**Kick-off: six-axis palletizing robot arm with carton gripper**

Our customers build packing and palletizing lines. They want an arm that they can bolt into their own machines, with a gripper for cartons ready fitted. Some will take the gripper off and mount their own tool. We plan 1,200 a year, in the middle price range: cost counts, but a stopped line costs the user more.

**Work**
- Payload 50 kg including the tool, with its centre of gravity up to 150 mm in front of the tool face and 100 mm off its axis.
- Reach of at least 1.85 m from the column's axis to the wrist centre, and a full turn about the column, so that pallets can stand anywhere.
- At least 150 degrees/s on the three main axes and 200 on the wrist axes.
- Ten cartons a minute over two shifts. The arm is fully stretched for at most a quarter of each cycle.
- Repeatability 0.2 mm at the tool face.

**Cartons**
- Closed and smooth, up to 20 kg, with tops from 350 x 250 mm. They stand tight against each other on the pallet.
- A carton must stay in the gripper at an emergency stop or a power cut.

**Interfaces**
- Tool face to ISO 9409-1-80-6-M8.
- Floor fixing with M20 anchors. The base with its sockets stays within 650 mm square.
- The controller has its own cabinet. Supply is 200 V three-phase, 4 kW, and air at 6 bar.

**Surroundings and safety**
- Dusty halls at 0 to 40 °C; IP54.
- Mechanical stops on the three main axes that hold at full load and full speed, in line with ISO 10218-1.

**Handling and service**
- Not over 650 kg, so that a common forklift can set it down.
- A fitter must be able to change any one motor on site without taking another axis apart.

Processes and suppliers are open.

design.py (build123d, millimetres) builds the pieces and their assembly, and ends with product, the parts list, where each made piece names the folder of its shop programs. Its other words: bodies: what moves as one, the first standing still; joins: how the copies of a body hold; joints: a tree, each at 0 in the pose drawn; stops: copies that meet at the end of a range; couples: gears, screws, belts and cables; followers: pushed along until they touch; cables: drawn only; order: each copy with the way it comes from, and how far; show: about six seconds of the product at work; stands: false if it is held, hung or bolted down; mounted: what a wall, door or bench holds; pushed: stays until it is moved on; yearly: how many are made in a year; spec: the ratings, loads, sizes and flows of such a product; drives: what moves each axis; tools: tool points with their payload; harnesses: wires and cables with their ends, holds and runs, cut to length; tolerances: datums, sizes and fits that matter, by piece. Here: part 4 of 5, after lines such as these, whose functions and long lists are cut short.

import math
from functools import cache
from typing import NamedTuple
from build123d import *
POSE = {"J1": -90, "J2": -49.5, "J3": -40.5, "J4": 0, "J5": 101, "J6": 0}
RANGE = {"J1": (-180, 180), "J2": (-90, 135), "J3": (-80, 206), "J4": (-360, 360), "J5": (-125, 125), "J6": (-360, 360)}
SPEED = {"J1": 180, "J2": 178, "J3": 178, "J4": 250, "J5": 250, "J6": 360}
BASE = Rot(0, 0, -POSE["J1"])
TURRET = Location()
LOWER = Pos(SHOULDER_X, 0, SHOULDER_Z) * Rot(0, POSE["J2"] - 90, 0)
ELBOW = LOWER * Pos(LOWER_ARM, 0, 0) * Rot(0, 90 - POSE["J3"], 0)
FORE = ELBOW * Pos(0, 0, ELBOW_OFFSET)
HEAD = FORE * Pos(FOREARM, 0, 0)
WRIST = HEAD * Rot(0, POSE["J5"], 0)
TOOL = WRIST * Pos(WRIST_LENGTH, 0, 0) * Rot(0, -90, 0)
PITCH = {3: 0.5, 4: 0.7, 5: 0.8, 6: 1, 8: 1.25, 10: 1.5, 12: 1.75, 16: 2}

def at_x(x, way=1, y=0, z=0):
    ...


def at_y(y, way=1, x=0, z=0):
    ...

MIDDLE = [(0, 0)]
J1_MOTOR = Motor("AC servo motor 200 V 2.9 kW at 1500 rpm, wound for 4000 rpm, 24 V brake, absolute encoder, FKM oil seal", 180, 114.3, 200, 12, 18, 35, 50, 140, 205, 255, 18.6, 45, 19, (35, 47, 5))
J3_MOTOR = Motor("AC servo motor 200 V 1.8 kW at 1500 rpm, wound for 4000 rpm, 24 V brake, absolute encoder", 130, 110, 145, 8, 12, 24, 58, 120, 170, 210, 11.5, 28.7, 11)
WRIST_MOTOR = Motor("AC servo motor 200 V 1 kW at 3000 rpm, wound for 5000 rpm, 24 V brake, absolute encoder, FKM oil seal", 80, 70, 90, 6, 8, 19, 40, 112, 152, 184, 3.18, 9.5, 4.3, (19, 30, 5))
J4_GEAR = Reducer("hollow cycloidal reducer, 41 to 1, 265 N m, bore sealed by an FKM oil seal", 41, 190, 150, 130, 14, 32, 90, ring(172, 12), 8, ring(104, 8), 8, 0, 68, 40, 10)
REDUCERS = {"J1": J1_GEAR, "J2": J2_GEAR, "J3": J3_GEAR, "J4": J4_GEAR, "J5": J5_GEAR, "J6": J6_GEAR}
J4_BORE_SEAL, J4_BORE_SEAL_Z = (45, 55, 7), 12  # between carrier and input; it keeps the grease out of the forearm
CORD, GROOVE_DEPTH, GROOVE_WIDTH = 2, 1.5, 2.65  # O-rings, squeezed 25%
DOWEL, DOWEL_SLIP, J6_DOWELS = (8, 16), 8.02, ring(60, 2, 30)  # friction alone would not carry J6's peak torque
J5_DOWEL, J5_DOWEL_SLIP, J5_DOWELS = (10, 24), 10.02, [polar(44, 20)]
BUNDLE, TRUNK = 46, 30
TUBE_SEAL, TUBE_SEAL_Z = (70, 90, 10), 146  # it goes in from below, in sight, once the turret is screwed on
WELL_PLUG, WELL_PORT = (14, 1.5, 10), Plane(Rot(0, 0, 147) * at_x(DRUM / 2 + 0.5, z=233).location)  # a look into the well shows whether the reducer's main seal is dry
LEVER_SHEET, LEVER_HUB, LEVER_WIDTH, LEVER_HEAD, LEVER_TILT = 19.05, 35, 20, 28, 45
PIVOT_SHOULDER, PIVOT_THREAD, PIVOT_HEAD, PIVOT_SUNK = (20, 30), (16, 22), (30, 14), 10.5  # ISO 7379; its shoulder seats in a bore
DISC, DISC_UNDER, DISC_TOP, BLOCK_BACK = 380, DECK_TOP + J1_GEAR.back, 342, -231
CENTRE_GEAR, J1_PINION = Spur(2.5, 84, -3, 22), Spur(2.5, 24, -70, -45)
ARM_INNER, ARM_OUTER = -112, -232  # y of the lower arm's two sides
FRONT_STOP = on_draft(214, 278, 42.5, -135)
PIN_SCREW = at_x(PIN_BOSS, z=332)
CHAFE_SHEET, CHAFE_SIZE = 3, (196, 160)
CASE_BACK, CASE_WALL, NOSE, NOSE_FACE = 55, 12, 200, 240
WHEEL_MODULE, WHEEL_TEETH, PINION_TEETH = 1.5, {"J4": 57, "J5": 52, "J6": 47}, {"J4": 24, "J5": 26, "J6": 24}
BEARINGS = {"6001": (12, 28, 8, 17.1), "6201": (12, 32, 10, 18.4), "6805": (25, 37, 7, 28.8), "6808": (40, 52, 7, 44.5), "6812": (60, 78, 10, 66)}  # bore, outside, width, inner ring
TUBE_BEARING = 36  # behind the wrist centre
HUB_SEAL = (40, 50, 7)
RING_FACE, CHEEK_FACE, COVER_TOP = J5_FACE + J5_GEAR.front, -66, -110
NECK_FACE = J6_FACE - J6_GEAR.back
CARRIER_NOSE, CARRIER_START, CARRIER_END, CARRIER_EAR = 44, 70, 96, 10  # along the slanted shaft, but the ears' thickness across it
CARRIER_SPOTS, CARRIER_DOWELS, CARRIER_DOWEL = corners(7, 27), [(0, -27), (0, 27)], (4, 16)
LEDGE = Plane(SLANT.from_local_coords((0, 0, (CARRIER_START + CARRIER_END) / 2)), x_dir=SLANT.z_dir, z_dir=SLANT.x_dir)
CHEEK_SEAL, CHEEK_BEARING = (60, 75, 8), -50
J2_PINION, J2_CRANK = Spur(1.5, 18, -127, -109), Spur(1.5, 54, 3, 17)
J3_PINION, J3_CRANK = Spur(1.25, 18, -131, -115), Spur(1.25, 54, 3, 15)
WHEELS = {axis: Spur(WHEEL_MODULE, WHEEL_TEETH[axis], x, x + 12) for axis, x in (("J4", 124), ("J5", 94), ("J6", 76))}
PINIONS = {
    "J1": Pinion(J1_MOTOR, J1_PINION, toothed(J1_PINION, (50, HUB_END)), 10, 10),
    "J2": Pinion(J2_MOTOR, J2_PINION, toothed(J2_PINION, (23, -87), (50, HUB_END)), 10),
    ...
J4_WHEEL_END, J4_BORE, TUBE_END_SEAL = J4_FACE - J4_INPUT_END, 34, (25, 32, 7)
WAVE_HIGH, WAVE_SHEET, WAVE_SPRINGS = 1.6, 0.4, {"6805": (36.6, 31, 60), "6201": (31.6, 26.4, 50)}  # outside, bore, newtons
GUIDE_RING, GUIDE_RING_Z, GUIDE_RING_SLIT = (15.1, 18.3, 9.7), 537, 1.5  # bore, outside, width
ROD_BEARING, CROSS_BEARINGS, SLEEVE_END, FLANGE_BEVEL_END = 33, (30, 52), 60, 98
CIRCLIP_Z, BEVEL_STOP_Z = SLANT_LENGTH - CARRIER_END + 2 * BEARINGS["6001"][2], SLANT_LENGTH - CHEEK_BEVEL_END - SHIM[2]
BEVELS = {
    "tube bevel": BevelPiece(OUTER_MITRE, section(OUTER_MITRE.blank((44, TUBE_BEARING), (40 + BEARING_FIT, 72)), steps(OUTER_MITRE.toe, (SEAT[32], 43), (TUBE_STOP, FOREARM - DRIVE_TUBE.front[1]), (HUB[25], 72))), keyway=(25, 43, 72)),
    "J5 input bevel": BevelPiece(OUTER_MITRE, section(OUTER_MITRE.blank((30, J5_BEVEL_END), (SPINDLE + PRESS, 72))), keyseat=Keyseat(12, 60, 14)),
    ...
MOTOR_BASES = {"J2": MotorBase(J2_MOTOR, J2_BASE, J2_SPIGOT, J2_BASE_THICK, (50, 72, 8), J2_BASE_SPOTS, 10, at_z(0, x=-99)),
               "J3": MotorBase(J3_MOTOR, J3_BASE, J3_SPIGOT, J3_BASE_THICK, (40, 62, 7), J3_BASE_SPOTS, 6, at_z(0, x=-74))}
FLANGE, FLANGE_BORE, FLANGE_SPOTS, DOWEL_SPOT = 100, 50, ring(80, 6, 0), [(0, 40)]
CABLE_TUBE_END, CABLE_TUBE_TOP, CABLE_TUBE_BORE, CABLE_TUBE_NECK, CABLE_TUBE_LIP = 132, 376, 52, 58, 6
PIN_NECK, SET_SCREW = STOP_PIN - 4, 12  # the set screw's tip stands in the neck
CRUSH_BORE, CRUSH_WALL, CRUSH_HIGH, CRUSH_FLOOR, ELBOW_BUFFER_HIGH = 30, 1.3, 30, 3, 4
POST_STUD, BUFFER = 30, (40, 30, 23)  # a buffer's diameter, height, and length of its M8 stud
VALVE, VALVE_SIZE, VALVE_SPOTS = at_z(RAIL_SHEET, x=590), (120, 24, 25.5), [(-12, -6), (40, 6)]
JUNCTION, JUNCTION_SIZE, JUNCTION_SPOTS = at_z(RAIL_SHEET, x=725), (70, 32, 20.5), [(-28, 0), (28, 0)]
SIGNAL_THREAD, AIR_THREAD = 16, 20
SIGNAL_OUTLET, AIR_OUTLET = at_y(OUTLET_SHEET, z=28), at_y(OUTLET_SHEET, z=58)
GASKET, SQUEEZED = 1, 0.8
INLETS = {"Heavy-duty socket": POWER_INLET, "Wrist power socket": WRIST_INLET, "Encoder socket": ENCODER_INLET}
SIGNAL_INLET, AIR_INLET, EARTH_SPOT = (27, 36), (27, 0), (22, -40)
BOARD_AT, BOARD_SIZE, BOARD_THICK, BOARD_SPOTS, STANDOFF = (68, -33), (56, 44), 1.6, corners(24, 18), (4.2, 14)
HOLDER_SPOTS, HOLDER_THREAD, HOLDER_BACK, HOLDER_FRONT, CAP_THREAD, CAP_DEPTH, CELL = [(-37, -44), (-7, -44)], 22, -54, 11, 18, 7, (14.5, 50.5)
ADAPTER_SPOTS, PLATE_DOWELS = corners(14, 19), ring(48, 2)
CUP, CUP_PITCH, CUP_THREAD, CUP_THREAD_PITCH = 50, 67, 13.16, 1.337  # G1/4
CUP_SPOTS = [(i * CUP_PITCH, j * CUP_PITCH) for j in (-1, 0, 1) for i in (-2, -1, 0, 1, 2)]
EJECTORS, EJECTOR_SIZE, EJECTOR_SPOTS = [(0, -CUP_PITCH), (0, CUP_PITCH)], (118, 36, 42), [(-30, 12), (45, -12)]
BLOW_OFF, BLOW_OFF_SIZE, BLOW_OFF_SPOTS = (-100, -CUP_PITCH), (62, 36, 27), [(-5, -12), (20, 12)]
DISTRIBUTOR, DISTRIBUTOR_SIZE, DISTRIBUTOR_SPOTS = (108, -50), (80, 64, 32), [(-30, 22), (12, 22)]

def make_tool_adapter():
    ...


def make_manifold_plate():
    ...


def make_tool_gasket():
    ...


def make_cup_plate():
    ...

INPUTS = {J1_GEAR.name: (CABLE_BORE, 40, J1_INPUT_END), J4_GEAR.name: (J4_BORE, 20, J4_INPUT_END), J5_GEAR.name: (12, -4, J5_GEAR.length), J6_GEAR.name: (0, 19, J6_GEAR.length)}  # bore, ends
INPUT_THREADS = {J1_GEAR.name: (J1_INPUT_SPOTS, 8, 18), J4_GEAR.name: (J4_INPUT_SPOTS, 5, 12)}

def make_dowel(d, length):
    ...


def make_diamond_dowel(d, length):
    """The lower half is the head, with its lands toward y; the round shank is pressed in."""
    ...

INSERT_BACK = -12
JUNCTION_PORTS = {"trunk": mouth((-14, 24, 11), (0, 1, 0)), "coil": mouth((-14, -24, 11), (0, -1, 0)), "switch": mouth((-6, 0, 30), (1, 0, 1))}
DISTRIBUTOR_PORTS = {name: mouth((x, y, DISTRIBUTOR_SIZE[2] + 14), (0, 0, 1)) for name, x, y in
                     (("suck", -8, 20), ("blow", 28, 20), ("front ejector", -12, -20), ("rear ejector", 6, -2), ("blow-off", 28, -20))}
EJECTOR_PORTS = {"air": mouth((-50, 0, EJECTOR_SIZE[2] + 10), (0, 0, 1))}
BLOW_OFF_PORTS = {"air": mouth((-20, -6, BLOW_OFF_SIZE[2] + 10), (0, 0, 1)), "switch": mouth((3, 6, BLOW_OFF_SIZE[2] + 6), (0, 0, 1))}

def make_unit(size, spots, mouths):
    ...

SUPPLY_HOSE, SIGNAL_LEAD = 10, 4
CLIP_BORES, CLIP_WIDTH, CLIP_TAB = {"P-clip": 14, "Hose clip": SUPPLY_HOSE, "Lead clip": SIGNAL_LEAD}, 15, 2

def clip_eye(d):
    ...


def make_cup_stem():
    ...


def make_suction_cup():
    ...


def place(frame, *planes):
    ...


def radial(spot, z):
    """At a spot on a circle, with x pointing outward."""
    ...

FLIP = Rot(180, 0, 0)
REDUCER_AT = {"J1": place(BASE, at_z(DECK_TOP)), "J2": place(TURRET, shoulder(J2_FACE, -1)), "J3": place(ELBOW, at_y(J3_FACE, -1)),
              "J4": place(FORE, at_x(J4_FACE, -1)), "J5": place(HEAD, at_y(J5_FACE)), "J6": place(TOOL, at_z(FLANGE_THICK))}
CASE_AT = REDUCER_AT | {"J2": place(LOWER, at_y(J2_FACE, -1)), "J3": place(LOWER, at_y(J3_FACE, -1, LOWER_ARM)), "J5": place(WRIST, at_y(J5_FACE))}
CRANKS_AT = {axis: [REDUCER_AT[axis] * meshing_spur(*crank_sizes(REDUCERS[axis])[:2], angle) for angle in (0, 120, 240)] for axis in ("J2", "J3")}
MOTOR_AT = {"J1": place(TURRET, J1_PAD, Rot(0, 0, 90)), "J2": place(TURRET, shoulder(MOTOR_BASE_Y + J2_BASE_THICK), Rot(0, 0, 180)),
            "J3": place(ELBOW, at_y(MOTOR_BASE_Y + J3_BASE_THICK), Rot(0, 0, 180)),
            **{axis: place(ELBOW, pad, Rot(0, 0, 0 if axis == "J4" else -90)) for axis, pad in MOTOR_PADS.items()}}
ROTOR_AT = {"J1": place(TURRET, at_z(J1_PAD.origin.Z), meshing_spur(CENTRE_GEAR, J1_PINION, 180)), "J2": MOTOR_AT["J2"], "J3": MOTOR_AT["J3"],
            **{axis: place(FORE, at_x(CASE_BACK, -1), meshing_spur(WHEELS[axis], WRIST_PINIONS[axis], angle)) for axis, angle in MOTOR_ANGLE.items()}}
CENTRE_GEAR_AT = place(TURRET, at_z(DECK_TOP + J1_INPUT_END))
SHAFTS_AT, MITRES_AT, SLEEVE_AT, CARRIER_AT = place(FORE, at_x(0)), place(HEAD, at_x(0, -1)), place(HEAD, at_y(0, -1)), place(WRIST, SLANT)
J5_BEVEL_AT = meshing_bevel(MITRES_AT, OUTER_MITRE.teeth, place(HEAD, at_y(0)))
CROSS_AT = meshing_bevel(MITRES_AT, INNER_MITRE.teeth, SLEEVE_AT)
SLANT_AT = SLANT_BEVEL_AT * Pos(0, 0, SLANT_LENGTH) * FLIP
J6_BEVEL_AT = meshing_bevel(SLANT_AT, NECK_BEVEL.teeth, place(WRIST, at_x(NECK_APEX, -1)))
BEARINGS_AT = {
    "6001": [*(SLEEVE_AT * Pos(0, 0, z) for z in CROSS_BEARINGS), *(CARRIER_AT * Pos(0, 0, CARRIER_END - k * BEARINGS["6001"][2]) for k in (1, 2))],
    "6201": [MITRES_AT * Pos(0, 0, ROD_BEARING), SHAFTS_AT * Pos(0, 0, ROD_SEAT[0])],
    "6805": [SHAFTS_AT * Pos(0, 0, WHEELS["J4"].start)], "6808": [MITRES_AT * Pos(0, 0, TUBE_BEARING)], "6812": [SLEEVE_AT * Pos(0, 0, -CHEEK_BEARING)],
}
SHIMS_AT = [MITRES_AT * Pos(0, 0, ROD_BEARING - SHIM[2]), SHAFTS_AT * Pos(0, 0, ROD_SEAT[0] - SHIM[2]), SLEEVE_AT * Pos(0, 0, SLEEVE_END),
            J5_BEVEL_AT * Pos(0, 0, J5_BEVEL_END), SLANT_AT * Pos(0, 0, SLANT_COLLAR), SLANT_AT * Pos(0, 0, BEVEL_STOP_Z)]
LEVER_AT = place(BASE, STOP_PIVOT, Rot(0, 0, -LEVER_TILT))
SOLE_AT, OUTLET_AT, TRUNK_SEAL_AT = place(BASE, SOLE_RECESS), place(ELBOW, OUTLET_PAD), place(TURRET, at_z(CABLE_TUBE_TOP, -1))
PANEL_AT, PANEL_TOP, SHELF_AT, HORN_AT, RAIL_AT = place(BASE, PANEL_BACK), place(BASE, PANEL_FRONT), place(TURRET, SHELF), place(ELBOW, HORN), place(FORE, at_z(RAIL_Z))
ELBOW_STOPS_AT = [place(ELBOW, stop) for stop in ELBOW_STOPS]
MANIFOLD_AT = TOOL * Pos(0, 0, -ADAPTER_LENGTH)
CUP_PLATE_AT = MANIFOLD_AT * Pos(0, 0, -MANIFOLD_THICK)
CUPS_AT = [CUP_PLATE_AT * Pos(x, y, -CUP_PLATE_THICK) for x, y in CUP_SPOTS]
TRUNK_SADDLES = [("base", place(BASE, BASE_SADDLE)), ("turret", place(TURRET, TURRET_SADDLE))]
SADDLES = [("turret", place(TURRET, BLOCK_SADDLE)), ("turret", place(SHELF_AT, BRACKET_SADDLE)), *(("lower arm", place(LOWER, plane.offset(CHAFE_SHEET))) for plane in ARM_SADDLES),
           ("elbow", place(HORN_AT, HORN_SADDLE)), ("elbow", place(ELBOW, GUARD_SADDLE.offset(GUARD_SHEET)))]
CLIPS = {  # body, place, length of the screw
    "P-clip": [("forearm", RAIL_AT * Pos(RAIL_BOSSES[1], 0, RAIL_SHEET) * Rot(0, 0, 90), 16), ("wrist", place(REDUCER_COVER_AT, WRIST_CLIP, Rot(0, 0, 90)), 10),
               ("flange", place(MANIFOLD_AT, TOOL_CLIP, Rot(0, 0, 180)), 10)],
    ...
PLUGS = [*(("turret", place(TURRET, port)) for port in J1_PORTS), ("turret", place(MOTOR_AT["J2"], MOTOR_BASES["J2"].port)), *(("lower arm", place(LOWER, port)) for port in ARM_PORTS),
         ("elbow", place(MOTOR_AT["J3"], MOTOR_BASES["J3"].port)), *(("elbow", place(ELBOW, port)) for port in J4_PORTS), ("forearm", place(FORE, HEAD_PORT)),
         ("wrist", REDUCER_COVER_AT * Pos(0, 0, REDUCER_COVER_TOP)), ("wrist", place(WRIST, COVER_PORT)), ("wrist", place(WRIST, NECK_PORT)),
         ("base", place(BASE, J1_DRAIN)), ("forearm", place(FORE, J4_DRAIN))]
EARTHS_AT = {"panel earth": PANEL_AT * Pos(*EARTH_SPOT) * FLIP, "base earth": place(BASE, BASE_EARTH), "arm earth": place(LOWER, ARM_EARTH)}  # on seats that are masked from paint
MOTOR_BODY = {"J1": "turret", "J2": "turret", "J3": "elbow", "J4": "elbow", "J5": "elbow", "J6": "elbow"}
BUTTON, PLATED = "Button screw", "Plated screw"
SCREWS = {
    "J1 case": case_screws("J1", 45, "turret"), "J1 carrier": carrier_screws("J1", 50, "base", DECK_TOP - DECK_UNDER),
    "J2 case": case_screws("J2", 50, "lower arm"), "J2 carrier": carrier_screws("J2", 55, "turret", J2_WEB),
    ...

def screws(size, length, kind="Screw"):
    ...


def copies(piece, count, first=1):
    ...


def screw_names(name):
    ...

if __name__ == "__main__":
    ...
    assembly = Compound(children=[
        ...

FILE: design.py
        place(RAIL_AT, JUNCTION) * make_unit(JUNCTION_SIZE, JUNCTION_SPOTS, JUNCTION_PORTS),  # Junction box-1
        TOOL * make_tool_adapter(),  # Tool adapter-1
        TOOL * Pos(*DOWEL_SPOT[0], -DOWEL[1] / 2) * make_dowel(*DOWEL),  # Dowel-1
        MANIFOLD_AT * Pos(*PLATE_DOWELS[0], -DOWEL[1] / 2) * make_dowel(*DOWEL),  # Dowel-2
        MANIFOLD_AT * Pos(*PLATE_DOWELS[1], -DOWEL[1] / 2) * make_dowel(*DOWEL),  # Dowel-3
        *[place(WRIST, LEDGE, Pos(*spot, CARRIER_EAR - CARRIER_DOWEL[1])) * make_dowel(*CARRIER_DOWEL) for spot in CARRIER_DOWELS],  # Carrier dowel
        *[place(REDUCER_AT["J5"], radial(spot, -J5_DOWEL[1] / 2)) * make_diamond_dowel(*J5_DOWEL) for spot in J5_DOWELS],  # J5 dowel
        *[place(REDUCER_AT["J6"], radial(spot, -DOWEL[1] / 2)) * make_diamond_dowel(*DOWEL) for spot in J6_DOWELS],  # J6 dowel
        MANIFOLD_AT * make_manifold_plate(),  # Manifold plate-1
        CUP_PLATE_AT * Pos(0, 0, -SQUEEZED) * make_tool_gasket(),  # Tool gasket-1
        CUP_PLATE_AT * make_cup_plate(),  # Cup plate-1
        *[at * make_cup_stem() for at in CUPS_AT],  # Cup stem
        *[at * make_suction_cup() for at in CUPS_AT],  # Suction cup
        *[MANIFOLD_AT * Pos(*at) * make_unit(EJECTOR_SIZE, EJECTOR_SPOTS, EJECTOR_PORTS) for at in EJECTORS],  # Ejector
        MANIFOLD_AT * Pos(*BLOW_OFF) * make_unit(BLOW_OFF_SIZE, BLOW_OFF_SPOTS, BLOW_OFF_PORTS),  # Blow-off valve-1
        MANIFOLD_AT * Pos(*DISTRIBUTOR) * make_unit(DISTRIBUTOR_SIZE, DISTRIBUTOR_SPOTS, DISTRIBUTOR_PORTS),  # Air distributor-1
        *screws(3, 8),  # Screw M3x8
        *screws(3, 30),  # Screw M3x30
        *screws(4, 10),  # Screw M4x10
        *screws(4, 25),  # Screw M4x25
        *screws(4, 30),  # Screw M4x30
        *screws(4, 35),  # Screw M4x35
        *screws(4, 40),  # Screw M4x40
        *screws(4, 50),  # Screw M4x50
        *screws(5, 16),  # Screw M5x16
        *screws(5, 20),  # Screw M5x20
        *screws(5, 50),  # Screw M5x50
        *screws(6, 8),  # Screw M6x8
        *screws(6, 10),  # Screw M6x10
        *screws(6, 12),  # Screw M6x12
        *screws(6, 16),  # Screw M6x16
        *screws(6, 20),  # Screw M6x20
        *screws(6, 30),  # Screw M6x30
        *screws(6, 35),  # Screw M6x35
        *screws(6, 55),  # Screw M6x55
        *screws(8, 20),  # Screw M8x20
        *screws(8, 25),  # Screw M8x25
        *screws(8, 35),  # Screw M8x35
        *screws(8, 75),  # Screw M8x75
        *screws(8, 90),  # Screw M8x90
        *screws(8, 100),  # Screw M8x100
        *screws(10, 30),  # Screw M10x30
        *screws(10, 35),  # Screw M10x35
        *screws(10, 45),  # Screw M10x45
        *screws(10, 70),  # Screw M10x70
        *screws(12, 35),  # Screw M12x35
        *screws(12, 45),  # Screw M12x45
        *screws(12, 50),  # Screw M12x50
        *screws(16, 50),  # Screw M16x50
        *screws(16, 55),  # Screw M16x55
        *screws(5, 8, PLATED),  # Plated screw M5x8
        *screws(5, 10, PLATED),  # Plated screw M5x10
        *screws(6, 10, PLATED),  # Plated screw M6x10
        *screws(5, 12, BUTTON),  # Button screw M5x12
        *screws(8, 16, BUTTON),  # Button screw M8x16
        *screws(8, 20, BUTTON),  # Button screw M8x20
    ])


# ---- Pieces
BLUE, BLACK, GEAR_STEEL = "#1c40b0 paint", "black paint", "case-hardening steel 16MnCr5"


def made(material, finish, *names):
    return {name: {"folder": name.lower().replace(" ", "_"), "material": material, "finish": finish} for name in names}


def bought(name, material, finish, grams, threads=()):
    return {"bought": name, "material": material, "finish": finish, "grams": round(grams, 1)} | ({"threads": threads} if threads else {})


def threads(size, z0, z1, spots=MIDDLE, male=False, pitch=None):
    return [{"male": male, "d": size, "pitch": pitch or PITCH[size], "from": [x, y, z0], "to": [x, y, z1]} for x, y in spots]


def motor_pieces(label, pinion):
    motor, grams = pinion.motor, 1000 * pinion.motor.kg
    return {f"{label} motor stator": bought(motor.name, "steel", BLACK, 0.56 * grams),
            f"{label} motor rotor": bought(motor.name, "steel", "bright steel", 0.24 * grams, threads(pinion.screw, -motor.reach, 2.6 * pinion.screw - motor.reach)),
            f"{label} motor brake": bought(motor.name, "steel", BLACK, 0.15 * grams),
            f"{label} motor encoder": bought(motor.name, "aluminium", BLACK, 0.03 * grams),
            f"{label} motor bearing": bought(motor.name, "bearing steel", "bright steel", 0.01 * grams),
            **({f"{label} motor seal": lip_seal(motor.seal) | {"bought": motor.name}} if motor.seal else {})}


def reducer_pieces(axis):
    gear, grams = REDUCERS[axis], 1000 * REDUCERS[axis].kg
    pieces = {f"{axis} reducer case": bought(gear.name, "alloy steel", BLUE, 0.38 * grams),
              f"{axis} reducer carrier": bought(gear.name, "alloy steel", "blackened steel", 0.53 * grams, gear.thread and threads(gear.carrier_screw, 0, gear.thread, gear.carrier_spots))}
    if axis in CRANKS_AT:
        return pieces | {f"{axis} reducer crank": bought(gear.name, "hardened alloy steel", "bright steel", 0.03 * grams)}
    spots, size, depth = INPUT_THREADS.get(gear.name, ([], 5, 0))
    end = INPUTS[gear.name][2]
    return pieces | {f"{axis} reducer input": bought(gear.name, "hardened alloy steel", "bright steel", 0.09 * grams, threads(size, end, end - depth, spots))}


def lip_seal(sizes):
    return bought("rotary shaft seal {} x {} x {}, FKM".format(*sizes), "rubber FKM", "black rubber", (sizes[1] ** 2 - sizes[0] ** 2) * sizes[2] / 580)


def buffer(sizes, finish, grams):
    return bought("stop buffer {} x {}, polyurethane on steel, stud M8 x {}".format(*sizes), "rubber", finish, grams, threads(8, 0, -sizes[2], male=True))


def o_ring(bore):
    return {"bought": f"ORING {int(bore - 2 * GROOVE_DEPTH)}x{CORD}", "material": "rubber NBR", "finish": "black rubber"}


PIECES = {
    **made("cast iron", BLUE, "Base"),
    **made("ductile iron", BLUE, "Turret", "Lower arm"),
    **made("aluminium A356", BLUE, "Elbow housing", "Forearm", "Wrist body", "Gear cover"),
    **made("aluminium 6061-T6", BLUE, "Reducer cover", "J2 motor base", "J3 motor base"),
    **made("aluminium 6061-T6", "aluminium", "Shaft carrier", "Tool adapter", "Manifold plate", "Cup plate"),
    **made("steel C45", "zinc steel", "Tool flange", "Stop post"),
    **made("steel C45", "blackened steel", "Cable tube", "Cross shaft housing"),
    **made("alloy steel 42CrMo4", "steel", "Drive tube", "Drive rod"),
    **made("structural steel S355", "zinc steel", "Stop lever"),
    **made(GEAR_STEEL, "steel", "Centre gear", *(f"{axis} pinion" for axis in PINIONS), *(f"{axis} spur gear" for axis in WHEELS), *(name[0].upper() + name[1:] for name in BEVELS)),
    **made("steel DC01", "zinc steel", "Bearing retainer", "Saddle", "Trunk saddle", "Sole cover"),
    **made("mild steel S235", BLACK, "Turret bracket", "Elbow bracket", "Harness guard", "Valve rail", "Outlet bracket"),
    **made("mild steel S235", "zinc steel", "Connector panel"),
    **made("acetal (POM)", "black plastic", "Chafing plate"),
    **made("rubber NBR", "black rubber", "Panel gasket", "Tool gasket"),
    **made("FR4", "green", "Battery board"),
    **made("steel C45", "steel", "Clamp ring", "Bearing spacer"),
    **made("structural steel S355", BLUE, "Stop pin"),
    **made("mild steel S235", "zinc steel", "Crush cup"),
    **made("acetal (POM)", "black plastic", "Glide sheet"),
    **{name: piece for label, axis in (("J1", "J1"), ("J2", "J2"), ("J3", "J3"), ("Wrist", "J4")) for name, piece in motor_pieces(label, PINIONS[axis]).items()},
    **{name: piece for axis in REDUCERS for name, piece in reducer_pieces(axis).items()},
    "J4 reducer seal": lip_seal(J4_BORE_SEAL) | {"bought": J4_GEAR.name},
    **{f"Bearing {number} {part} ring": {"bought": f"BEARING {number}"} for number in ("6001", "6805") for part in ("inner", "outer")},
    # The rod's bearings close the two ends of the drive tube, and with them the keyway of its bevel
    **{f"Bearing 6201 {part} ring": bought("deep groove ball bearing 6201-2RS, {} x {} x {}, contact seals".format(*BEARINGS["6201"][:3]), "bearing steel", "ground steel", grams)
       for part, grams in (("inner", 10), ("outer", 27))},
    **{f"Bearing {number} {part} ring": bought("deep groove ball bearing {} C3, {} x {} x {}".format(number, *BEARINGS[number][:3]), "bearing steel", "ground steel", grams / 2)
       for number, grams in (("6808", 33), ("6812", 104)) for part in ("inner", "outer")},
    "Needle bearing": bought("drawn cup needle bearing HK1210, 12 x 16 x 10", "bearing steel", "bright steel", 4.6),
    "Circlip": bought("shaft circlip DIN 471 12 x 1, groove 11.5 x 1.1", "spring steel", "blackened spring steel", 0.5) | {"flexible": True},
    "Snap ring": bought("bore snap ring SB 78 x 1.5, groove 79.2 x 1.6", "spring steel", "blackened spring steel", 6.3) | {"flexible": True},
    "Seal snap ring": bought("bore snap ring SB 90 x 2, groove 91.6 x 2.2", "spring steel", "blackened spring steel", 11.9) | {"flexible": True},
    "Guide ring": bought("slit guide ring {} x {} x {}, carbon-filled PTFE, dry running".format(*GUIDE_RING), "PTFE", "black plastic", 1.7) | {"flexible": True},

    **{f"Wave spring {number}": bought(f"wave spring washer for bearing {number}, {outside} x {bore} x {WAVE_SHEET}, {newtons} N", "spring steel", "bright steel", 0.8) | {"flexible": True}
       for number, (outside, bore, newtons) in WAVE_SPRINGS.items()},
    "Shim": bought("shim ring 12 x 17 x 1", "spring steel", "bright steel", 0.9),
    **{f"Key {width}x{length}": bought(f"parallel key DIN6885 A {width} x {high} x {length}, steel C45", "steel C45", "bright steel", width * high * length / 135)
       for width, high, length in ((5, 3, 14), (4, 4, 14), (4, 4, 10))},
    "Cable tube seal": lip_seal(TUBE_SEAL), "J2 pinion seal": lip_seal(MOTOR_BASES["J2"].seal), "J3 pinion seal": lip_seal(MOTOR_BASES["J3"].seal),
    "Drive tube seal": lip_seal(TUBE_END_SEAL), "Bevel hub seal": lip_seal(HUB_SEAL), "Cheek seal": lip_seal(CHEEK_SEAL),
    "Trunk seal": bought(f"split sealing plug for a {CABLE_TUBE_BORE} mm bore and a {TRUNK} mm cable", "rubber NBR", "black rubber", 55),
    "Sealing cap": bought("gearbox sealing cap 65 x 8, rubber-covered steel", "rubber NBR", BLUE, 35),
    **{f"{axis} reducer O-ring": o_ring(gear.body) for axis, gear in REDUCERS.items()},
    **{f"{axis} motor base O-ring": o_ring(base.spigot) for axis, base in MOTOR_BASES.items()},
    "Large motor O-ring": o_ring(J1_MOTOR.pilot), "J3 motor O-ring": o_ring(J3_MOTOR.pilot), "Wrist motor O-ring": o_ring(WRIST_MOTOR.pilot),
    "Grease plug": bought("taper screw plug DIN906 M10x1, steel, hexagon socket 5", "mild steel S235", "zinc steel", 3.9, threads(10, 0, -8, male=True, pitch=1)),
    "Rear buffer": buffer(BUFFER, "black rubber", 70), "Front buffer": buffer(BUFFER, BLUE, 70),
    "Elbow buffer": bought(f"push-in buffer for a {CRUSH_BORE} mm bore, polyurethane on a steel disc", "rubber", "#8a8060 plastic", 12),
    "Well plug": bought("taper screw plug DIN906 M14x1.5, steel, hexagon socket 7", "mild steel S235", "zinc steel", 9.4, threads(WELL_PLUG[0], 0, -WELL_PLUG[2], male=True, pitch=WELL_PLUG[1])),
    "Stud": {"bought": f"ISO4026 M8x{POST_STUD}"}, "Set screw": {"bought": f"ISO4026 M8x{SET_SCREW}"},
    "Shoulder screw": bought("shoulder screw 20 x 30, M16, ISO 7379, 12.9", "alloy steel 12.9", "zinc steel", 175, threads(PIVOT_THREAD[0], -4, -PIVOT_THREAD[1], male=True)),
    "Washer M5": bought("serrated contact washer DIN 6798 A 5.3", "spring steel", "zinc steel", 0.3),  # its teeth are not drawn
    "Heavy-duty socket": bought("heavy-duty bulkhead inlet, size 24B, 400 V, frame with leading earths and six male crimp modules: four of 2 x 70 A, one of 4 x 40 A, one of 6 x 16 A", "aluminium", "grey paint", 380),
    "Wrist power socket": bought("heavy-duty bulkhead inlet, size 10B, 400 V, frame with leading earth and three male crimp modules of 6 x 16 A", "aluminium", "grey paint", 190),
    "Encoder socket": bought("heavy-duty bulkhead socket, size 10B, female crimp insert, 42 contacts, 250 V 10 A", "aluminium", "grey paint", 130),
    "Signal socket": bought("M12 panel socket, 5 crimp contacts, M16 x 1 body, 60 V 4 A", "brass", "nickel", 22, threads(SIGNAL_THREAD, 0, INSERT_BACK, male=True, pitch=1)),
    "Air inlet": bought("push-in bulkhead union for 10 mm tube, M20 x 1 body, 10 bar", "brass", "nickel", 50, threads(AIR_THREAD, 0, INSERT_BACK, male=True, pitch=1)),
    "Standoff": {"bought": f"STANDOFF M3x{STANDOFF[1]}"},
    "Battery holder": bought(HOLDER_NAME := "panel holder for one AA cell, M22 x 1 body, sealed screw cap, fused leads", "PA6", "black plastic", 14,
                             threads(HOLDER_THREAD, 0, INSERT_BACK, male=True, pitch=1) + threads(CAP_THREAD, HOLDER_FRONT, 0, pitch=1)),
    "Cell spring": bought(HOLDER_NAME, "spring steel", "nickel", 0.3),
    "Battery cap": bought(HOLDER_NAME, "PA6", "black plastic", 6, threads(CAP_THREAD, 0, -CAP_DEPTH, male=True, pitch=1)),
    "Cell": bought("primary cell ER14505, size AA, 3.6 V", "steel", "white plastic", 18),
    **{piece: bought(f"rubber-lined P-clip {d} mm, {CLIP_WIDTH} wide, M6", "steel", "black rubber", 5 + 0.3 * d) for piece, d in CLIP_BORES.items()},
    "Solenoid valve": bought("pneumatic solenoid valve, dual 3/2, one normally open and one normally closed, 700 l/min, push-in ports, two coils 24 V DC 1 W, M8 socket", "aluminium", BLACK, 160),
    "Junction box": bought("sensor junction box, M12 trunk, two M8 ports, 24 V", "PA6", "black plastic", 70),
    "Dowel": {"bought": "ISO2338 8x16"}, "Carrier dowel": {"bought": "ISO2338 4x16"},
    **{f"{axis} dowel": bought(f"diamond locating pin, hardened, shank {d} m6 x {length // 2}, head {d} g6 x {length // 2}", "hardened alloy steel", "ground steel", d * d * length / 190)
       for axis, (d, length) in (("J5", J5_DOWEL), ("J6", DOWEL))},
    "Cup stem": bought(CUP_NAME := "bellows suction cup 50 mm, 4.5 folds, polyurethane, G1/4 stem with 1 mm flow restrictor and sieve, 66 N at 0.6 bar", "brass", "nickel", 23, threads(CUP_THREAD, 0, 9.5, male=True, pitch=CUP_THREAD_PITCH)),
    "Suction cup": bought(CUP_NAME, "rubber", "#c8c832 plastic", 22),
    "Ejector": bought("multistage vacuum ejector, draws 300 l/min, and 30 l/min at 0.6 bar of vacuum, for 135 l/min of air at 5 bar, sealed port with non-return valve underneath", "PA6", "#1e3268 plastic", 230),
    "Blow-off valve": bought("blow-off check valve with vacuum switch 24 V, set to 0.6 bar, sealed port underneath", "PA6", "black plastic", 90),
    "Air distributor": bought("two-channel air distributor block, five push-in ports, 10 bar", "acetal (POM)", "white plastic", 190),
    **{row.piece: {"bought": f"{'ISO7380' if row.kind == BUTTON else 'ISO4762'} M{row.size}x{row.length}", "finish": "zinc steel" if row.kind == PLATED else "blackened steel"} for row in SCREWS.values()},
}


# ---- Bodies and joints
def motor_copy(axis, part, k=1):
    label, n = ("Wrist", list(WHEELS).index(axis)) if axis in WHEELS else (axis, 0)
    return f"{label} motor {part}-{2 * n + k if part == 'bearing' else n + 1}"


def motor_copies(axis):
    parts = ["stator", "brake", "encoder", "rotor", *["seal"] * bool(PINIONS[axis].motor.seal)]
    return [*(motor_copy(axis, part) for part in parts), *(motor_copy(axis, "bearing", k) for k in (1, 2))]


def reducer_copies(axis):
    return [f"{axis} reducer case-1", f"{axis} reducer carrier-1", *(copies(f"{axis} reducer crank", 3) if axis in CRANKS_AT else [f"{axis} reducer input-1"]), *["J4 reducer seal-1"] * (axis == "J4")]


def inner(number, n=1):
    return f"Bearing {number} inner ring-{n}"


def outer(number, n=1):
    return f"Bearing {number} outer ring-{n}"


MOTOR_O_RING = dict(zip(PINIONS, [*copies("Large motor O-ring", 2), "J3 motor O-ring-1", *copies("Wrist motor O-ring", 3)]))

# The wrist is a differential: the rod turns with J5 as well as J6, and the J5 and J6 rotors with J4 too.
SHARES = {"J5 rotor by J4": motor_copy("J5", "bearing"), "J6 rotor by J4": motor_copy("J6", "bearing"), "J6 rotor by J5": motor_copy("J6", "bearing", 2), "drive rod by J5": "Shim-2"}
BODIES = {
    "base": ["Base-1", "J1 reducer carrier-1"],
    "stop lever": ["Stop lever-1"],
    "turret": ["Turret-1", "J1 reducer case-1", "J1 reducer O-ring-1", "J2 reducer carrier-1", "J2 motor base-1", "J2 pinion seal-1", "J2 motor base O-ring-1", "Cable tube-1", "Trunk seal-1",
               "Stop pin-1", "Set screw-1", "Stud-1", "Stop post-1", "Rear buffer-1", "Front buffer-1", "Turret bracket-1"],
    "lower arm": ["Lower arm-1", "J2 reducer case-1", "J2 reducer O-ring-1", "J3 reducer case-1", "J3 reducer O-ring-1", *copies("Chafing plate", 2), "Washer M5-3"],
    "elbow": ["Elbow housing-1", "J3 reducer carrier-1", "J3 motor base-1", "J3 pinion seal-1", "J4 reducer case-1", "J4 reducer O-ring-1", "Elbow bracket-1", "Harness guard-1",
              "J3 motor base O-ring-1", "Clamp ring-1", *copies("Crush cup", 2), *copies("Elbow buffer", 2), "Outlet bracket-1", "Signal socket-2", "Air inlet-2"],
    "forearm": ["Forearm-1", "J4 reducer carrier-1", "J4 reducer seal-1", "J5 reducer carrier-1", "Cross shaft housing-1", "Bevel hub seal-1", "Sealing cap-1", outer("6808"), inner("6812"), outer("6001", 1),
                outer("6001", 2), "J5 dowel-1", "Valve rail-1", "Solenoid valve-1", "Junction box-1"],
    "wrist": ["Wrist body-1", "Gear cover-1", "Reducer cover-1", "J5 reducer case-1", *copies("J5 reducer O-ring", 2), "J6 reducer case-1", "J6 reducer O-ring-1", "Cheek seal-1", outer("6812"),
              "Snap ring-1", "Shaft carrier-1", *copies("Carrier dowel", 2), "Bearing retainer-1", "Needle bearing-1", outer("6001", 3), outer("6001", 4)],
    "flange": ["Tool flange-1", "J6 reducer carrier-1", *copies("J6 dowel", 2), *copies("Dowel", 3), "Tool adapter-1", "Manifold plate-1", "Tool gasket-1", "Cup plate-1", *copies("Cup stem", len(CUP_SPOTS)),
               *copies("Suction cup", len(CUP_SPOTS)), *copies("Ejector", 2), "Blow-off valve-1", "Air distributor-1"],
    "J1 input": ["J1 reducer input-1", "Centre gear-1"],
    **{f"{axis} crank {n}": [f"{axis} reducer crank-{n}"] for axis in CRANKS_AT for n in (1, 2, 3)},
    "J4 input": ["J4 reducer input-1", "J4 spur gear-1", outer("6805"), "Wave spring 6805-1", "Drive tube seal-1"],
    "J5 input": ["J5 reducer input-1", "J5 input bevel-1", "Key 4x14-3", "Shim-4"],
    "drive tube": ["Drive tube-1", "Tube bevel-1", "J5 spur gear-1", *copies("Key 5x14", 2), inner("6808"), inner("6805"), outer("6201", 1), outer("6201", 2), "Wave spring 6201-1"],
    "J6 input": ["J6 reducer input-1", "J6 input bevel-1"],
    "slanted shaft": ["Slanted shaft-1", "Cheek bevel-2", "Key 4x10-2", *copies("Circlip", 2), *copies("Shim", 2, 5), inner("6001", 3), inner("6001", 4)],
    "cross shaft": ["Cross shaft-1", "Cheek bevel-1", "Key 4x10-1", "Shim-3", "Bearing spacer-1", inner("6001", 1), inner("6001", 2)],
    "drive rod": ["Drive rod-1", "Guide ring-1", "Rod bevel-1", "J6 spur gear-1", *copies("Key 4x14", 2), "Shim-1", inner("6201", 1), inner("6201", 2)],
    **{name: [copy] for name, copy in SHARES.items()},
    **{f"{axis} rotor": [motor_copy(axis, "rotor"), f"{axis} pinion-1"] for axis in PINIONS},
}
for axis, body in MOTOR_BODY.items():
    BODIES[body] += [MOTOR_O_RING[axis], *(copy for copy in motor_copies(axis) if "rotor" not in copy and copy not in SHARES.values())]
for piece, rows in (("Grease plug", PLUGS), ("Trunk saddle", TRUNK_SADDLES), ("Saddle", SADDLES), *CLIPS.items()):
    for n, (body, *_) in enumerate(rows, 1):
        BODIES[body].append(f"{piece}-{n}")
for name, row in SCREWS.items():
    BODIES[row.body] += screw_names(name)


def point(frame, *at):
    return [round(v, 4) for v in (frame * Pos(*at)).position]


def way(frame, x=0, y=0, z=1):
    return [round(v, 7) for v in ((frame * Pos(x, y, z)).position - frame.position).normalized()]


def hinge(name, on, frame, z=0, moves=None):
    return {"name": name, "type": "hinge", "on": on, "moves": moves or name, "at": point(frame, 0, 0, z), "axis": way(frame)}


def main_axis(axis, on, moves, frame, z):
    return hinge(axis, on, frame, z, moves) | {"range": [end - POSE[axis] for end in RANGE[axis]]}


JOINTS = [
    main_axis("J1", "base", "turret", BASE, DISC_UNDER),
    main_axis("J2", "turret", "lower arm", place(LOWER, at_y(0)), ARM_INNER),
    main_axis("J3", "lower arm", "elbow", place(ELBOW, at_y(0, -1)), -ARM_INNER),
    main_axis("J4", "elbow", "forearm", SHAFTS_AT, NOSE_FACE),
    main_axis("J5", "forearm", "wrist", place(HEAD, at_y(0)), RING_FACE),
    main_axis("J6", "wrist", "flange", place(WRIST, at_x(0)), NECK_FACE),
    hinge("stop lever", "base", LEVER_AT, LEVER_SHEET / 2) | {"range": [0, 2 * LEVER_TILT]},
    hinge("J1 input", "turret", CENTRE_GEAR_AT, -30),
    *(hinge(f"{axis} crank {n}", MOTOR_BODY[axis], at, 30) for axis in CRANKS_AT for n, at in enumerate(CRANKS_AT[axis], 1)),
    hinge("J4 input", "elbow", REDUCER_AT["J4"], 50),
    hinge("J5 input", "forearm", J5_BEVEL_AT, RING_FACE),
    hinge("drive tube", "forearm", MITRES_AT, TUBE_BEARING),
    hinge("J6 input", "wrist", J6_BEVEL_AT, 50),
    hinge("slanted shaft", "wrist", SLANT_AT, CIRCLIP_Z),
    hinge("cross shaft", "wrist", CROSS_AT, CROSS_BEARINGS[1]),
    hinge("drive rod by J5", "forearm", SHIMS_AT[1] * FLIP),
    hinge("drive rod", "drive rod by J5", SHIMS_AT[1] * FLIP),
    *(hinge(f"{axis} rotor", MOTOR_BODY[axis], ROTOR_AT[axis]) for axis in ("J1", "J2", "J3", "J4")),
    hinge("J5 rotor by J4", "elbow", ROTOR_AT["J5"]),
    hinge("J5 rotor", "J5 rotor by J4", ROTOR_AT["J5"]),
    hinge("J6 rotor by J4", "elbow", ROTOR_AT["J6"]),
    hinge("J6 rotor by J5", "J6 rotor by J4", ROTOR_AT["J6"]),
    hinge("J6 rotor", "J6 rotor by J5", ROTOR_AT["J6"]),
]


def geared(follows, drive, ratio, *between):
    return {"follows": follows, "drive": drive, "ratio": ratio, "between": list(between)}


FIRST_STAGE = {"J1": CENTRE_GEAR.teeth / J1_PINION.teeth, "J2": J2_CRANK.teeth / J2_PINION.teeth, "J3": J3_CRANK.teeth / J3_PINION.teeth,
               **{axis: WHEEL_TEETH[axis] / PINION_TEETH[axis] for axis in WHEELS}}
COUPLES = [
    *(geared(f"{axis} input", axis, sense * REDUCERS[axis].ratio, f"{axis} reducer input-1", f"{axis} reducer {output}-1") | {"unit": True}
      for axis, sense, output in (("J1", 1, "carrier"), ("J4", -1, "carrier"), ("J5", -1, "case"), ("J6", 1, "carrier"))),
    *(geared(f"{axis} crank 1", axis, sense * REDUCERS[axis].ratio, f"{axis} reducer crank-1", f"{axis} reducer case-1") | {"unit": True} for axis, sense in (("J2", -1), ("J3", -1))),
    geared("J1 rotor", "J1 input", -FIRST_STAGE["J1"], "J1 pinion-1", "Centre gear-1"),
    *(geared(f"{axis} rotor", f"{axis} crank 1", FIRST_STAGE[axis], f"{axis} pinion-1", f"{axis} reducer crank-1") for axis in CRANKS_AT),
    *(geared(f"{axis} crank {n}", f"{axis} rotor", 1 / FIRST_STAGE[axis], f"{axis} reducer crank-{n}", f"{axis} pinion-1") for axis in CRANKS_AT for n in (2, 3)),
    geared("J4 rotor", "J4 input", -FIRST_STAGE["J4"], "J4 pinion-1", "J4 spur gear-1"),
    geared("drive tube", "J5 input", -1, "Tube bevel-1", "J5 input bevel-1"),
    geared("J5 rotor", "drive tube", -FIRST_STAGE["J5"], "J5 pinion-1", "J5 spur gear-1"),
    geared("J5 rotor by J4", "J4", FIRST_STAGE["J5"], "J5 pinion-1", "J5 spur gear-1"),
    geared("slanted shaft", "J6 input", -1, "Slanted shaft-1", "J6 input bevel-1"),
    geared("cross shaft", "slanted shaft", -1, "Cheek bevel-1", "Cheek bevel-2"),
    geared("drive rod", "cross shaft", -1, "Rod bevel-1", "Cross shaft-1"),
    geared("drive rod by J5", "J5", 1, "Rod bevel-1", "Cross shaft-1"),
    geared("J6 rotor", "drive rod", -FIRST_STAGE["J6"], "J6 pinion-1", "J6 spur gear-1"),
    geared("J6 rotor by J5", "drive rod by J5", -FIRST_STAGE["J6"], "J6 pinion-1", "J6 spur gear-1"),
    geared("J6 rotor by J4", "J4", FIRST_STAGE["J6"], "J6 pinion-1", "J6 spur gear-1"),
]
EFFICIENCY = {"J1": 0.83, "J2": 0.85, "J3": 0.85, "J4": 0.85, "J5": 0.85, "J6": 0.78}
# The J6 motor turns with J4 as well as with J5
DRIVES = [{"joint": axis, "by": [motor_copy(axis, "stator"), motor_copy(axis, "rotor")], "speed": SPEED[axis], "brake": True,
           **{word: int(torque * FIRST_STAGE[axis] * REDUCERS[axis].ratio * EFFICIENCY[axis]) for word, torque in (("rated", pinion.motor.rated), ("peak", pinion.motor.peak))},
           **{"J5": {"with": "J4"}, "J6": {"with": "J5"}}.get(axis, {})} for axis, pinion in PINIONS.items()]
PRESSED = {
    "Base-1": ["Cable tube seal-1"], "Turret-1": ["Cable tube-1"], "J2 motor base-1": ["J2 pinion seal-1"], "J3 motor base-1": ["J3 pinion seal-1"],
    "Forearm-1": ["Bevel hub seal-1", "Sealing cap-1", outer("6808")], "Wrist body-1": ["Cheek seal-1", outer("6812"), *copies("Carrier dowel", 2)], "J4 spur gear-1": ["Drive tube seal-1"],
    "Drive tube-1": ["Tube bevel-1", "J5 spur gear-1", inner("6805")], "Tube bevel-1": [inner("6808"), outer("6201", 1)],
    "Drive rod-1": ["Rod bevel-1", "J6 spur gear-1", inner("6201", 1), inner("6201", 2)], "J5 reducer input-1": ["J5 input bevel-1"], "J6 reducer input-1": ["J6 input bevel-1"],
    "Cross shaft housing-1": [inner("6812"), outer("6001", 1), outer("6001", 2)], "Cross shaft-1": ["Cheek bevel-1", inner("6001", 1), inner("6001", 2)],
    "Slanted shaft-1": ["Cheek bevel-2", inner("6001", 3), inner("6001", 4)], "Shaft carrier-1": ["Needle bearing-1"],
    "Cable tube-1": ["Trunk seal-1"], "Connector panel-1": copies("Standoff", 4), "Tool flange-1": ["Dowel-1"], "J6 reducer carrier-1": copies("J6 dowel", 2),
    "Tool adapter-1": copies("Dowel", 2, 2), "J5 reducer carrier-1": ["J5 dowel-1"], **{f"Crush cup-{n}": [f"Elbow buffer-{n}"] for n in (1, 2)},
}
SNAPPED = {"Slanted shaft-1": copies("Circlip", 2), "Wrist body-1": ["Snap ring-1"], "Base-1": ["Seal snap ring-1"], "Drive rod-1": ["Guide ring-1"]}
JOINS = [[copy, seat, how] for how, rows in (("press", PRESSED), ("snap", SNAPPED)) for seat, held in rows.items() for copy in held]


# ---- Order of assembly
def put(what, frame=None, travel=0):
    """It comes from the frame's +z side, or with a negative travel from the other."""
    step = {"put": [what] if isinstance(what, str) else list(what)}
    return step | ({"from": way(frame, z=math.copysign(1, travel)), "travel": abs(travel)} if travel else {})


def fasten(name, sunk=5):
    return put(screw_names(name), SCREWS[name].seat, SCREWS[name].length + sunk)


def group(name, *parts):
    return {"group": name, "steps": list(parts)}


def bearing(number, n, travel):
    return put([inner(number, n), outer(number, n)], BEARINGS_AT[number][n - 1], travel)


def lay_key(copy, shaft):
    return put(copy, place(shaft, at_x(0)), 15)


def sealed_reducer(axis, *more):
    return group(f"{axis} reducer", put(reducer_copies(axis)), put(f"{axis} reducer O-ring-1", REDUCER_AT[axis], -40 if axis == "J5" else 80), *more)


def fit_motor(axis):
    at, pinion = MOTOR_AT[axis], PINIONS[axis]
    return [group(f"{axis} motor", put(motor_copies(axis)), put(MOTOR_O_RING[axis], at, -90), put(f"{axis} pinion-1", at, -90), fasten(f"{axis} pinion")),
            put(f"@{axis} motor", at, 20 - pinion.outside[0][1]), fasten(f"{axis} motor")]


def fit_motor_base(axis):
    at, name = MOTOR_AT[axis], f"{axis} motor base"
    return [group(name, put(f"{name}-1"), put(f"{name} O-ring-1", at, -20), put(f"{axis} pinion seal-1", at, 30)), put(f"@{name}", at, 40), fasten(name)]


def fit(copy, frame, name, travel=40):
    return [put(copy, frame, travel), fasten(name)]


# The base is built up on an open stand, through which the screws under its deck are reached; the stand is not listed
ORDER = [
    put("Base-1"), put("Stop lever-1", LEVER_AT, 30), put("Shoulder screw-1", LEVER_AT, 60), put("Well plug-1", place(BASE, WELL_PORT), 15),
    sealed_reducer("J1", *fit("Centre gear-1", BASE, "centre gear")),
    group("turret", put("Turret-1"), put("Cable tube-1", BASE, -150), *fit("@J1 reducer", BASE, "J1 case", -180),
          put("Stop pin-1", BASE, -110), put("Set screw-1", place(TURRET, PIN_SCREW), 20)),
    *fit("@turret", BASE, "J1 carrier", 120), put("Cable tube seal-1", BASE, -40), put("Seal snap ring-1", BASE, -30),
    fasten("lug"), *fit_motor("J1"),
    put("Stud-1", BASE, 30), put("Stop post-1", BASE, 30), put("Rear buffer-1", BASE, 30), put("Front buffer-1", place(TURRET, FRONT_STOP), 30), *fit("Turret bracket-1", BASE, "turret bracket"),
    sealed_reducer("J2"), sealed_reducer("J3"),
    group("lower arm", put("Lower arm-1"), *fit("@J2 reducer", CASE_AT["J2"], "J2 case", -90), *fit("@J3 reducer", CASE_AT["J3"], "J3 case", -80)),
    *fit("@lower arm", CASE_AT["J2"], "J2 carrier", 260), *fit_motor_base("J2"), *fit_motor("J2"),
    put("Elbow housing-1", CASE_AT["J3"], -220), *fit("Clamp ring-1", CASE_AT["J3"], "J3 carrier", -80), *fit_motor_base("J3"), *fit_motor("J3"),
    group("drive rod", put("Drive rod-1"), put("Guide ring-1", SHAFTS_AT, -490), bearing("6201", 1, -40), put("Shim-1", MITRES_AT, -30), lay_key("Key 4x14-2", SHAFTS_AT), put("Rod bevel-1", MITRES_AT, -30)),
    group("nested shafts", put("Drive tube-1"), lay_key("Key 5x14-2", SHAFTS_AT), put("Tube bevel-1", MITRES_AT, -40), bearing("6808", 1, 900), put("@drive rod", MITRES_AT, -950)),
    group("cross shaft", put("Cross shaft housing-1"), bearing("6001", 1, -20), put("Cross shaft-1", CROSS_AT, -55), put("Bearing spacer-1", CROSS_AT, 40), bearing("6001", 2, 30),
          put("Shim-3", CROSS_AT, 25), lay_key("Key 4x10-1", CROSS_AT), put("Cheek bevel-1", CROSS_AT, 25)),
    group("slanted shaft", put("Slanted shaft-1"), put("Shim-5", CARRIER_AT, -85), put("Bearing retainer-1", CARRIER_AT, -85), bearing("6001", 3, -85), bearing("6001", 4, -75), put("Circlip-1", CARRIER_AT, -65),
          put("Shaft carrier-1", CARRIER_AT, -85), fasten("retainer"), put("Needle bearing-1", CARRIER_AT, -40), put("Circlip-2", CARRIER_AT, -25), put("Shim-6", CARRIER_AT, -25),
          lay_key("Key 4x10-2", SLANT_AT), put("Cheek bevel-2", CARRIER_AT, -25)),
    sealed_reducer("J4"),
    group("J5 input bevel", put("J5 input bevel-1"), put("Shim-4", J5_BEVEL_AT, 35), lay_key("Key 4x14-3", J5_BEVEL_AT)),
    sealed_reducer("J5", put("J5 reducer O-ring-2", REDUCER_AT["J5"], 30), put("@J5 input bevel", J5_BEVEL_AT, -40), put("J5 dowel-1", REDUCER_AT["J5"], -20)),
    sealed_reducer("J6", put("J6 input bevel-1", J6_BEVEL_AT, 25), put(copies("J6 dowel", 2), TOOL, -20)),
    group("forearm", put("Forearm-1"), put("Bevel hub seal-1", MITRES_AT, -110), put("@nested shafts", MITRES_AT, -1020), *fit("@J4 reducer", SHAFTS_AT, "J4 carrier", -220),
          *fit("J4 spur gear-1", SHAFTS_AT, "J4 wheel", -120), put("Drive tube seal-1", SHAFTS_AT, -80), put("Wave spring 6805-1", SHAFTS_AT, -75), bearing("6805", 1, -75), lay_key("Key 5x14-1", SHAFTS_AT),
          put("J5 spur gear-1", SHAFTS_AT, -65), put("Wave spring 6201-1", SHAFTS_AT, -45), bearing("6201", 2, -45), put("Shim-2", SHAFTS_AT, -35), lay_key("Key 4x14-1", SHAFTS_AT),
          put("J6 spur gear-1", SHAFTS_AT, -35), put("Sealing cap-1", SHAFTS_AT, 30),
          put("Wrist body-1", TOOL, -170), *fit("@J5 reducer", J5_BEVEL_AT, "J5 carrier", 75), *fit("Reducer cover-1", J5_BEVEL_AT, "J5 case"),
          put("Cheek seal-1", SLEEVE_AT, 40), *fit("@cross shaft", SLEEVE_AT, "cross shaft housing", 65), bearing("6812", 1, 35), put("Snap ring-1", SLEEVE_AT, 35),
          *fit("@J6 reducer", TOOL, "J6 case", -70), put("@slanted shaft", SLEEVE_AT, 70), put(copies("Carrier dowel", 2), place(WRIST, LEDGE), 25), fasten("shaft carrier"),
          *fit("Gear cover-1", SLEEVE_AT, "gear cover", 50), *fit("Tool flange-1", TOOL, "J6 carrier", -20)),
    put("@forearm", SHAFTS_AT, 200), *(put(screw, SHAFTS_AT, 40) for screw in screw_names("J4 case")),
    *fit_motor("J4"), *fit_motor("J5"), *fit_motor("J6"),
    *(put(f"Grease plug-{n}", at, 15) for n, (_, at) in enumerate(PLUGS, 1)),
    *(step for n, at in enumerate(ELBOW_STOPS_AT, 1) for step in (put(f"Crush cup-{n}", at, 10), fasten(f"crush cup {n}", CRUSH_HIGH), put(f"Elbow buffer-{n}", at, 10))),
    *fit("Chafing plate-1", CASE_AT["J2"], "chafing plate 1"), *fit("Chafing plate-2", CASE_AT["J2"], "chafing plate 2"),
    *fit("Elbow bracket-1", HORN_AT, "elbow bracket"), *fit("Harness guard-1", ELBOW, "guard"),
    group("outlets", put("Outlet bracket-1"), put(["Signal socket-2", "Air inlet-2"], place(OUTLET_AT, AIR_OUTLET), 20)), *fit("@outlets", OUTLET_AT, "outlet bracket"),
    *fit("Valve rail-1", FORE, "rail"), *fit("Solenoid valve-1", FORE, "valve"), *fit("Junction box-1", FORE, "junction box"),
    group("panel", put("Connector panel-1"), put(copies("Standoff", 4), PANEL_AT, 20), *fit("Battery board-1", PANEL_AT, "board", -30), put(copies("Battery holder", 2), PANEL_AT, 65), put(copies("Cell spring", 2), PANEL_AT, 70),
          *(step for name in INLETS for step in fit(f"{name}-1", PANEL_AT, name)), put(["Signal socket-1", "Air inlet-1"], PANEL_AT, 25),
          *fit("Washer M5-1", EARTHS_AT["panel earth"], "panel earth", 10), put("Panel gasket-1", PANEL_AT, -40)),
    *fit("Washer M5-2", EARTHS_AT["base earth"], "base earth", 10), *fit("Washer M5-3", EARTHS_AT["arm earth"], "arm earth", 10), put("Trunk seal-1", BASE, 32),
    *(step for piece, rows in (("Trunk saddle", TRUNK_SADDLES), ("Saddle", SADDLES)) for n, (_, at) in enumerate(rows, 1) for step in fit(f"{piece}-{n}", at, f"{piece.lower()} {n}", 50)),
    *fit("@panel", PANEL_AT, "panel", 50),
    {"put": ["Hose clip-3"], "path": [point(BASE, *move) for move in ((0, 0, -10), (30, 0, 0), (0, 0, -50))]}, fasten("Hose clip 3"),  # through the sole, and in over the box's floor
    put(copies("Cell", 2), PANEL_AT, 65), put(copies("Battery cap", 2), PANEL_AT, 20), put("Glide sheet-1", SOLE_AT, 15), *fit("Sole cover-1", SOLE_AT, "sole cover", 15),
    put("Dowel-1", TOOL, -20), group("adapter", put("Tool adapter-1"), put(copies("Dowel", 2, 2), TOOL, -20)), *fit("@adapter", TOOL, "adapter", -20),
    group("tool", put("Cup plate-1"), put("Tool gasket-1", TOOL, 20), *fit("Manifold plate-1", TOOL, "tool plates"), *fit("Ejector-1", TOOL, "ejector 1"), *fit("Ejector-2", TOOL, "ejector 2"),
          *fit("Blow-off valve-1", TOOL, "blow-off valve"), *fit("Air distributor-1", TOOL, "distributor")),
    *fit("@tool", TOOL, "tool", -70),
    *(put([f"Cup stem-{n}", f"Suction cup-{n}"], TOOL, -20) for n in range(1, len(CUP_SPOTS) + 1)),
    *(step for piece, rows in CLIPS.items() for n, (body, at, _) in enumerate(rows, 1) if body != "base" for step in fit(f"{piece}-{n}", at, f"{piece} {n}", 20)),
]


# ---- Wiring where it runs inside
# The controller stands in a cabinet of its own, and its cables end at the connector panel.
# The harness is crimped and tested on the bench; its contacts go down through the cable tube and snap into their inserts.
# Supply rails, all from the cabinet:
#   motor phases   200 V, one servo amplifier an axis, by Heavy-duty socket-1: J1 24 A (58 A peak), J2 33 A (83 A), J3 17 A (42 A); by Wrist power socket-1: J4 to J6 5 A each (15 A)
#                  At the axes' full speeds, 3330 to 4060 rpm, the windings generate 172 V (J1), 185 V (J2), 146 V (J3) and up to 156 V (J4 to J6)
#   brakes         24 V from the brake board, one output an axis, by the same two sockets and the motor's power plug: J1 and J2 0.8 A, J3 0.4 A, J4 to J6 0.3 A
#   encoders       5 V, 0.15 A each, one RS-485 pair an axis to the servo board, and each cable's screen, by Encoder socket-1
#   tool           24 V, 0.5 A: two outputs for the valve's coils and one input for the vacuum switch, by the two Signal sockets and Junction box-1
#   earth          from these sockets' frames to screws on the panel, the base and the lower arm, and from their modules to each motor
#   air            6 bar, 270 l/min, of which 5.3 bar reach the ejectors
# With the cabinet off, 3.6 V from either Cell through Battery board-1 keeps the encoders' count of turns.
# The stop buttons on cabinet and pendant open the contactors before the amplifiers and cut the brakes' 24 V, so that all six close.
# The suction valve is open without current, so the vacuum stays on at a stop, but only as long as there is air. The air tank that must feed the ejectors after that is not in the model yet.
def socket_end(copy, plug, frame, **more):
    return {"on": copy, "by": plug, "at": point(frame, 0, 0, 0), "out": way(frame), **more}


def saddle_hold(copy, frame, d):
    return {"by": copy, "at": point(frame, 0, 0, d / 2), "along": way(frame, y=1, z=0)}


def beside(frame, y, *spots):
    return [point(frame, x, y, z) for x, z in spots]


def covered(cover, *via):
    return {"via": list(via), "cover": cover}


def clip_hold(piece, n):
    frame = CLIPS[piece][n - 1][1]
    return {"by": f"{piece}-{n}", "at": point(frame, *clip_eye(CLIP_BORES[piece])), "along": way(frame, y=1, z=0)}


def motor_plug(axis, part, plug, mouth):
    """An angled plug, turned toward its lead."""
    frame = ELBOW if MOTOR_BODY[axis] == "elbow" else TURRET
    return socket_end(motor_copy(axis, part), plug, place(MOTOR_AT[axis], mouth), exit=way(frame, *PLUG_EXITS[axis][part == "encoder"]), keyed="lead length and axis label")


def earth_ring(name, out):
    return {"on": screw_names(name)[0], "by": "ring M5", "at": point(EARTHS_AT[name], 0, 0, 0), "out": out, "row": way(EARTHS_AT[name])}


def lead(start, end, *nets):
    cores = [[net, str(pin), str(pin), colour, 0.1] for pin, (net, colour) in enumerate(zip(nets, ("brown", "white", "blue", "black", "grey")), 1) if net]
    return {"kind": f"{len(cores)}x0.14 black robot cable", "d": SIGNAL_LEAD, "from": start, "to": end, "cores": cores}


def inlet_end(copy, inlet, contacts, **more):
    frame = PANEL_TOP * Pos(*inlet.at, INSERT_BACK)
    middle = sum(y for _, y in contacts) / len(contacts)
    return socket_end(copy, "ferrule", frame * Pos(0, middle) * FLIP, pins={str(n): point(frame, *spot, 0) for n, spot in enumerate(contacts, 1)}, **more)


def hose(start, end, d=SUPPLY_HOSE):
    return {"kind": f"black PU hose {d} mm", "d": d, "from": start, "to": end}


TOOL_NETS = ("+24V", "SUCK", "0V", "BLOW", "VACUUM")
ENCODER_CORES = [("+5V", "red", 0.15), ("0V", "black", 0.15), ("DATA+", "blue", 0.02), ("DATA-", "white", 0.02), ("SCREEN", "clear", 0.01)]
BATTERY_CORES = [("BAT+", "orange", 0.01), ("BAT-", "grey", 0.01)]
PHASE_WIRES = {"J1": ("AWG8", 24, 0.8), "J2": ("AWG6", 33, 0.8), "J3": ("4 mm2", 17, 0.4), **dict.fromkeys(WHEELS, ("AWG18", 5, 0.3))}  # size, amps, the brake's amps

PLUG_EXITS = {"J1": ((0, 0, -1), (1, 0, 0)), "J2": ((0, 0, -1), (0, 0, -1)), "J3": ((0, 0, 1), (0, 0, 1)), "J4": ((1, 0, 0), (0, 0, 1)), "J5": ((1, 0, 0), (0.5, 1, 0)), "J6": ((1, 0, 0), (0.5, -1, 0))}
JACKET = f"grey sleeve {BUNDLE - 1}"
CONDUIT = {axis: f"conduit {bore}" for axis, bore in zip(PINIONS, (14, 17, 10, 7, 7, 7))}  # each ends in its motor plug's gland
PHASE_INSERTS, BRAKE_INSERTS = {"J1 and J2 phases": ["J1", "J2"], "J3 phases": ["J3"], "wrist phases": list(WHEELS)}, {"arm brakes": ["J1", "J2", "J3"], "wrist brakes": list(WHEELS)}
# J1 twists the leads along its axis. From the base's saddle to the trunk seal they lie loose and greased, with no sleeve or tie; they are clamped untwisted, with J1 at its zero.
# The air hose bears less twist, so it has a longer way to the tube, in a loop of its own over the glide sheet.
TWIST_LENGTH, TWIST_WAY = 480, [[0, -80, 42], [0, -18, 68], [0, 8, 135], [0, 0, 250]]
HOSE_LENGTH, HOSE_LOOP = 925, [[128, -75, 30], [140, 55, 16], [62, 140, 16], [-34, 116, 35], [-35, 40, 85], [-12, 4, 140], [0, 0, 250]]
BUNDLE_Y = ARM_OUTER - CHAFE_SHEET - BUNDLE / 2
VALVE_AT, JUNCTION_AT = place(RAIL_AT, VALVE), place(RAIL_AT, JUNCTION)
ARM_HARNESS = {
    "name": "Arm",
    "after": "Junction box-1",
    "ends": {
        **{end: inlet_end(f"{name}-1", inlet, insert.contacts, amps=insert.amps, mm2=insert.mm2, keyed="numbered cavities") for name, inlet in INLETS.items() for end, insert in inlet.inserts.items()},
        **{f"frame to {earth}": inlet_end(f"{name}-1", INLETS[name], [spot], mm2=16)
           for earth, (name, spot) in zip(EARTHS_AT, ((name, spot) for name, inlet in INLETS.items() for spot in inlet.earths))},
        "jackets": {"by": "strip", "at": [22, -228, 68], "along": [-0.5, 0.8, -0.7]},
        "signals": socket_end("Signal socket-1", "ferrule", PANEL_TOP * Pos(*SIGNAL_INLET, INSERT_BACK) * FLIP),
        "air": socket_end("Air inlet-1", "fitting", PANEL_TOP * Pos(*AIR_INLET, INSERT_BACK) * FLIP),
        "panel earth": earth_ring("panel earth", way(PANEL_AT, -0.3, -0.5, -1)),
        "base earth": earth_ring("base earth", way(BASE, -1, -0.2, -0.4)),
        "backup": {"board": "Battery board-1", "ref": "J3"},
        **{f"{axis} power": motor_plug(axis, "brake", f"M{pinion.motor.plug} 6", pinion.motor.power_socket) for axis, pinion in PINIONS.items()},
        **{f"{axis} encoder": motor_plug(axis, "encoder", "M12 8", pinion.motor.encoder_socket) for axis, pinion in PINIONS.items()},
        "arm earth": earth_ring("arm earth", way(LOWER, -1, -0.3, 0.1)),
        "air outlet": socket_end("Air inlet-2", "fitting", place(OUTLET_AT, AIR_OUTLET.offset(INSERT_BACK), FLIP)),
        "signal outlet": socket_end("Signal socket-2", "lead", place(OUTLET_AT, SIGNAL_OUTLET.offset(INSERT_BACK), FLIP)),
    },
    "holds": {
        **{body: saddle_hold(f"Trunk saddle-{n}", at, TRUNK) for n, (body, at) in enumerate(TRUNK_SADDLES, 1)},
        **{f"saddle {n}": saddle_hold(f"Saddle-{n}", at, BUNDLE) for n, (_, at) in enumerate(SADDLES, 1)},
        "hose clip": {**clip_hold("Hose clip", 3), "after": "Hose clip-3"},
        "seal": {"by": "Trunk seal-1", "at": point(TRUNK_SEAL_AT, 0, 0, 11), "along": way(TURRET)},
        "breakout": {"at": [20, 175, 392], "along": [-0.2, 1, 0]},
    },
    "runs": [
        ["J1 and J2 phases", 180, [-82, -225, 70], [-40, -215, 50], "base"], ["J3 phases", 190, [-72, -222, 105], [-30, -225, 62], "base"],
        covered("ties", "arm brakes", 200, [-72, -220, 118], [-28, -225, 66], "base"),
        ["wrist phases", 170, [-35, -228, 105], [-15, -228, 62], "base"], ["wrist brakes", 180, [-32, -222, 122], [-12, -228, 66], "base"], ["frame to arm earth", 165, [-45, -228, 90], [-20, -225, 56], "base"],
        ["frame to panel earth", 210, [-65, -218, 38], [5, -218, 40], "panel earth"], ["frame to base earth", 220, [-65, -190, 125], "base earth"],
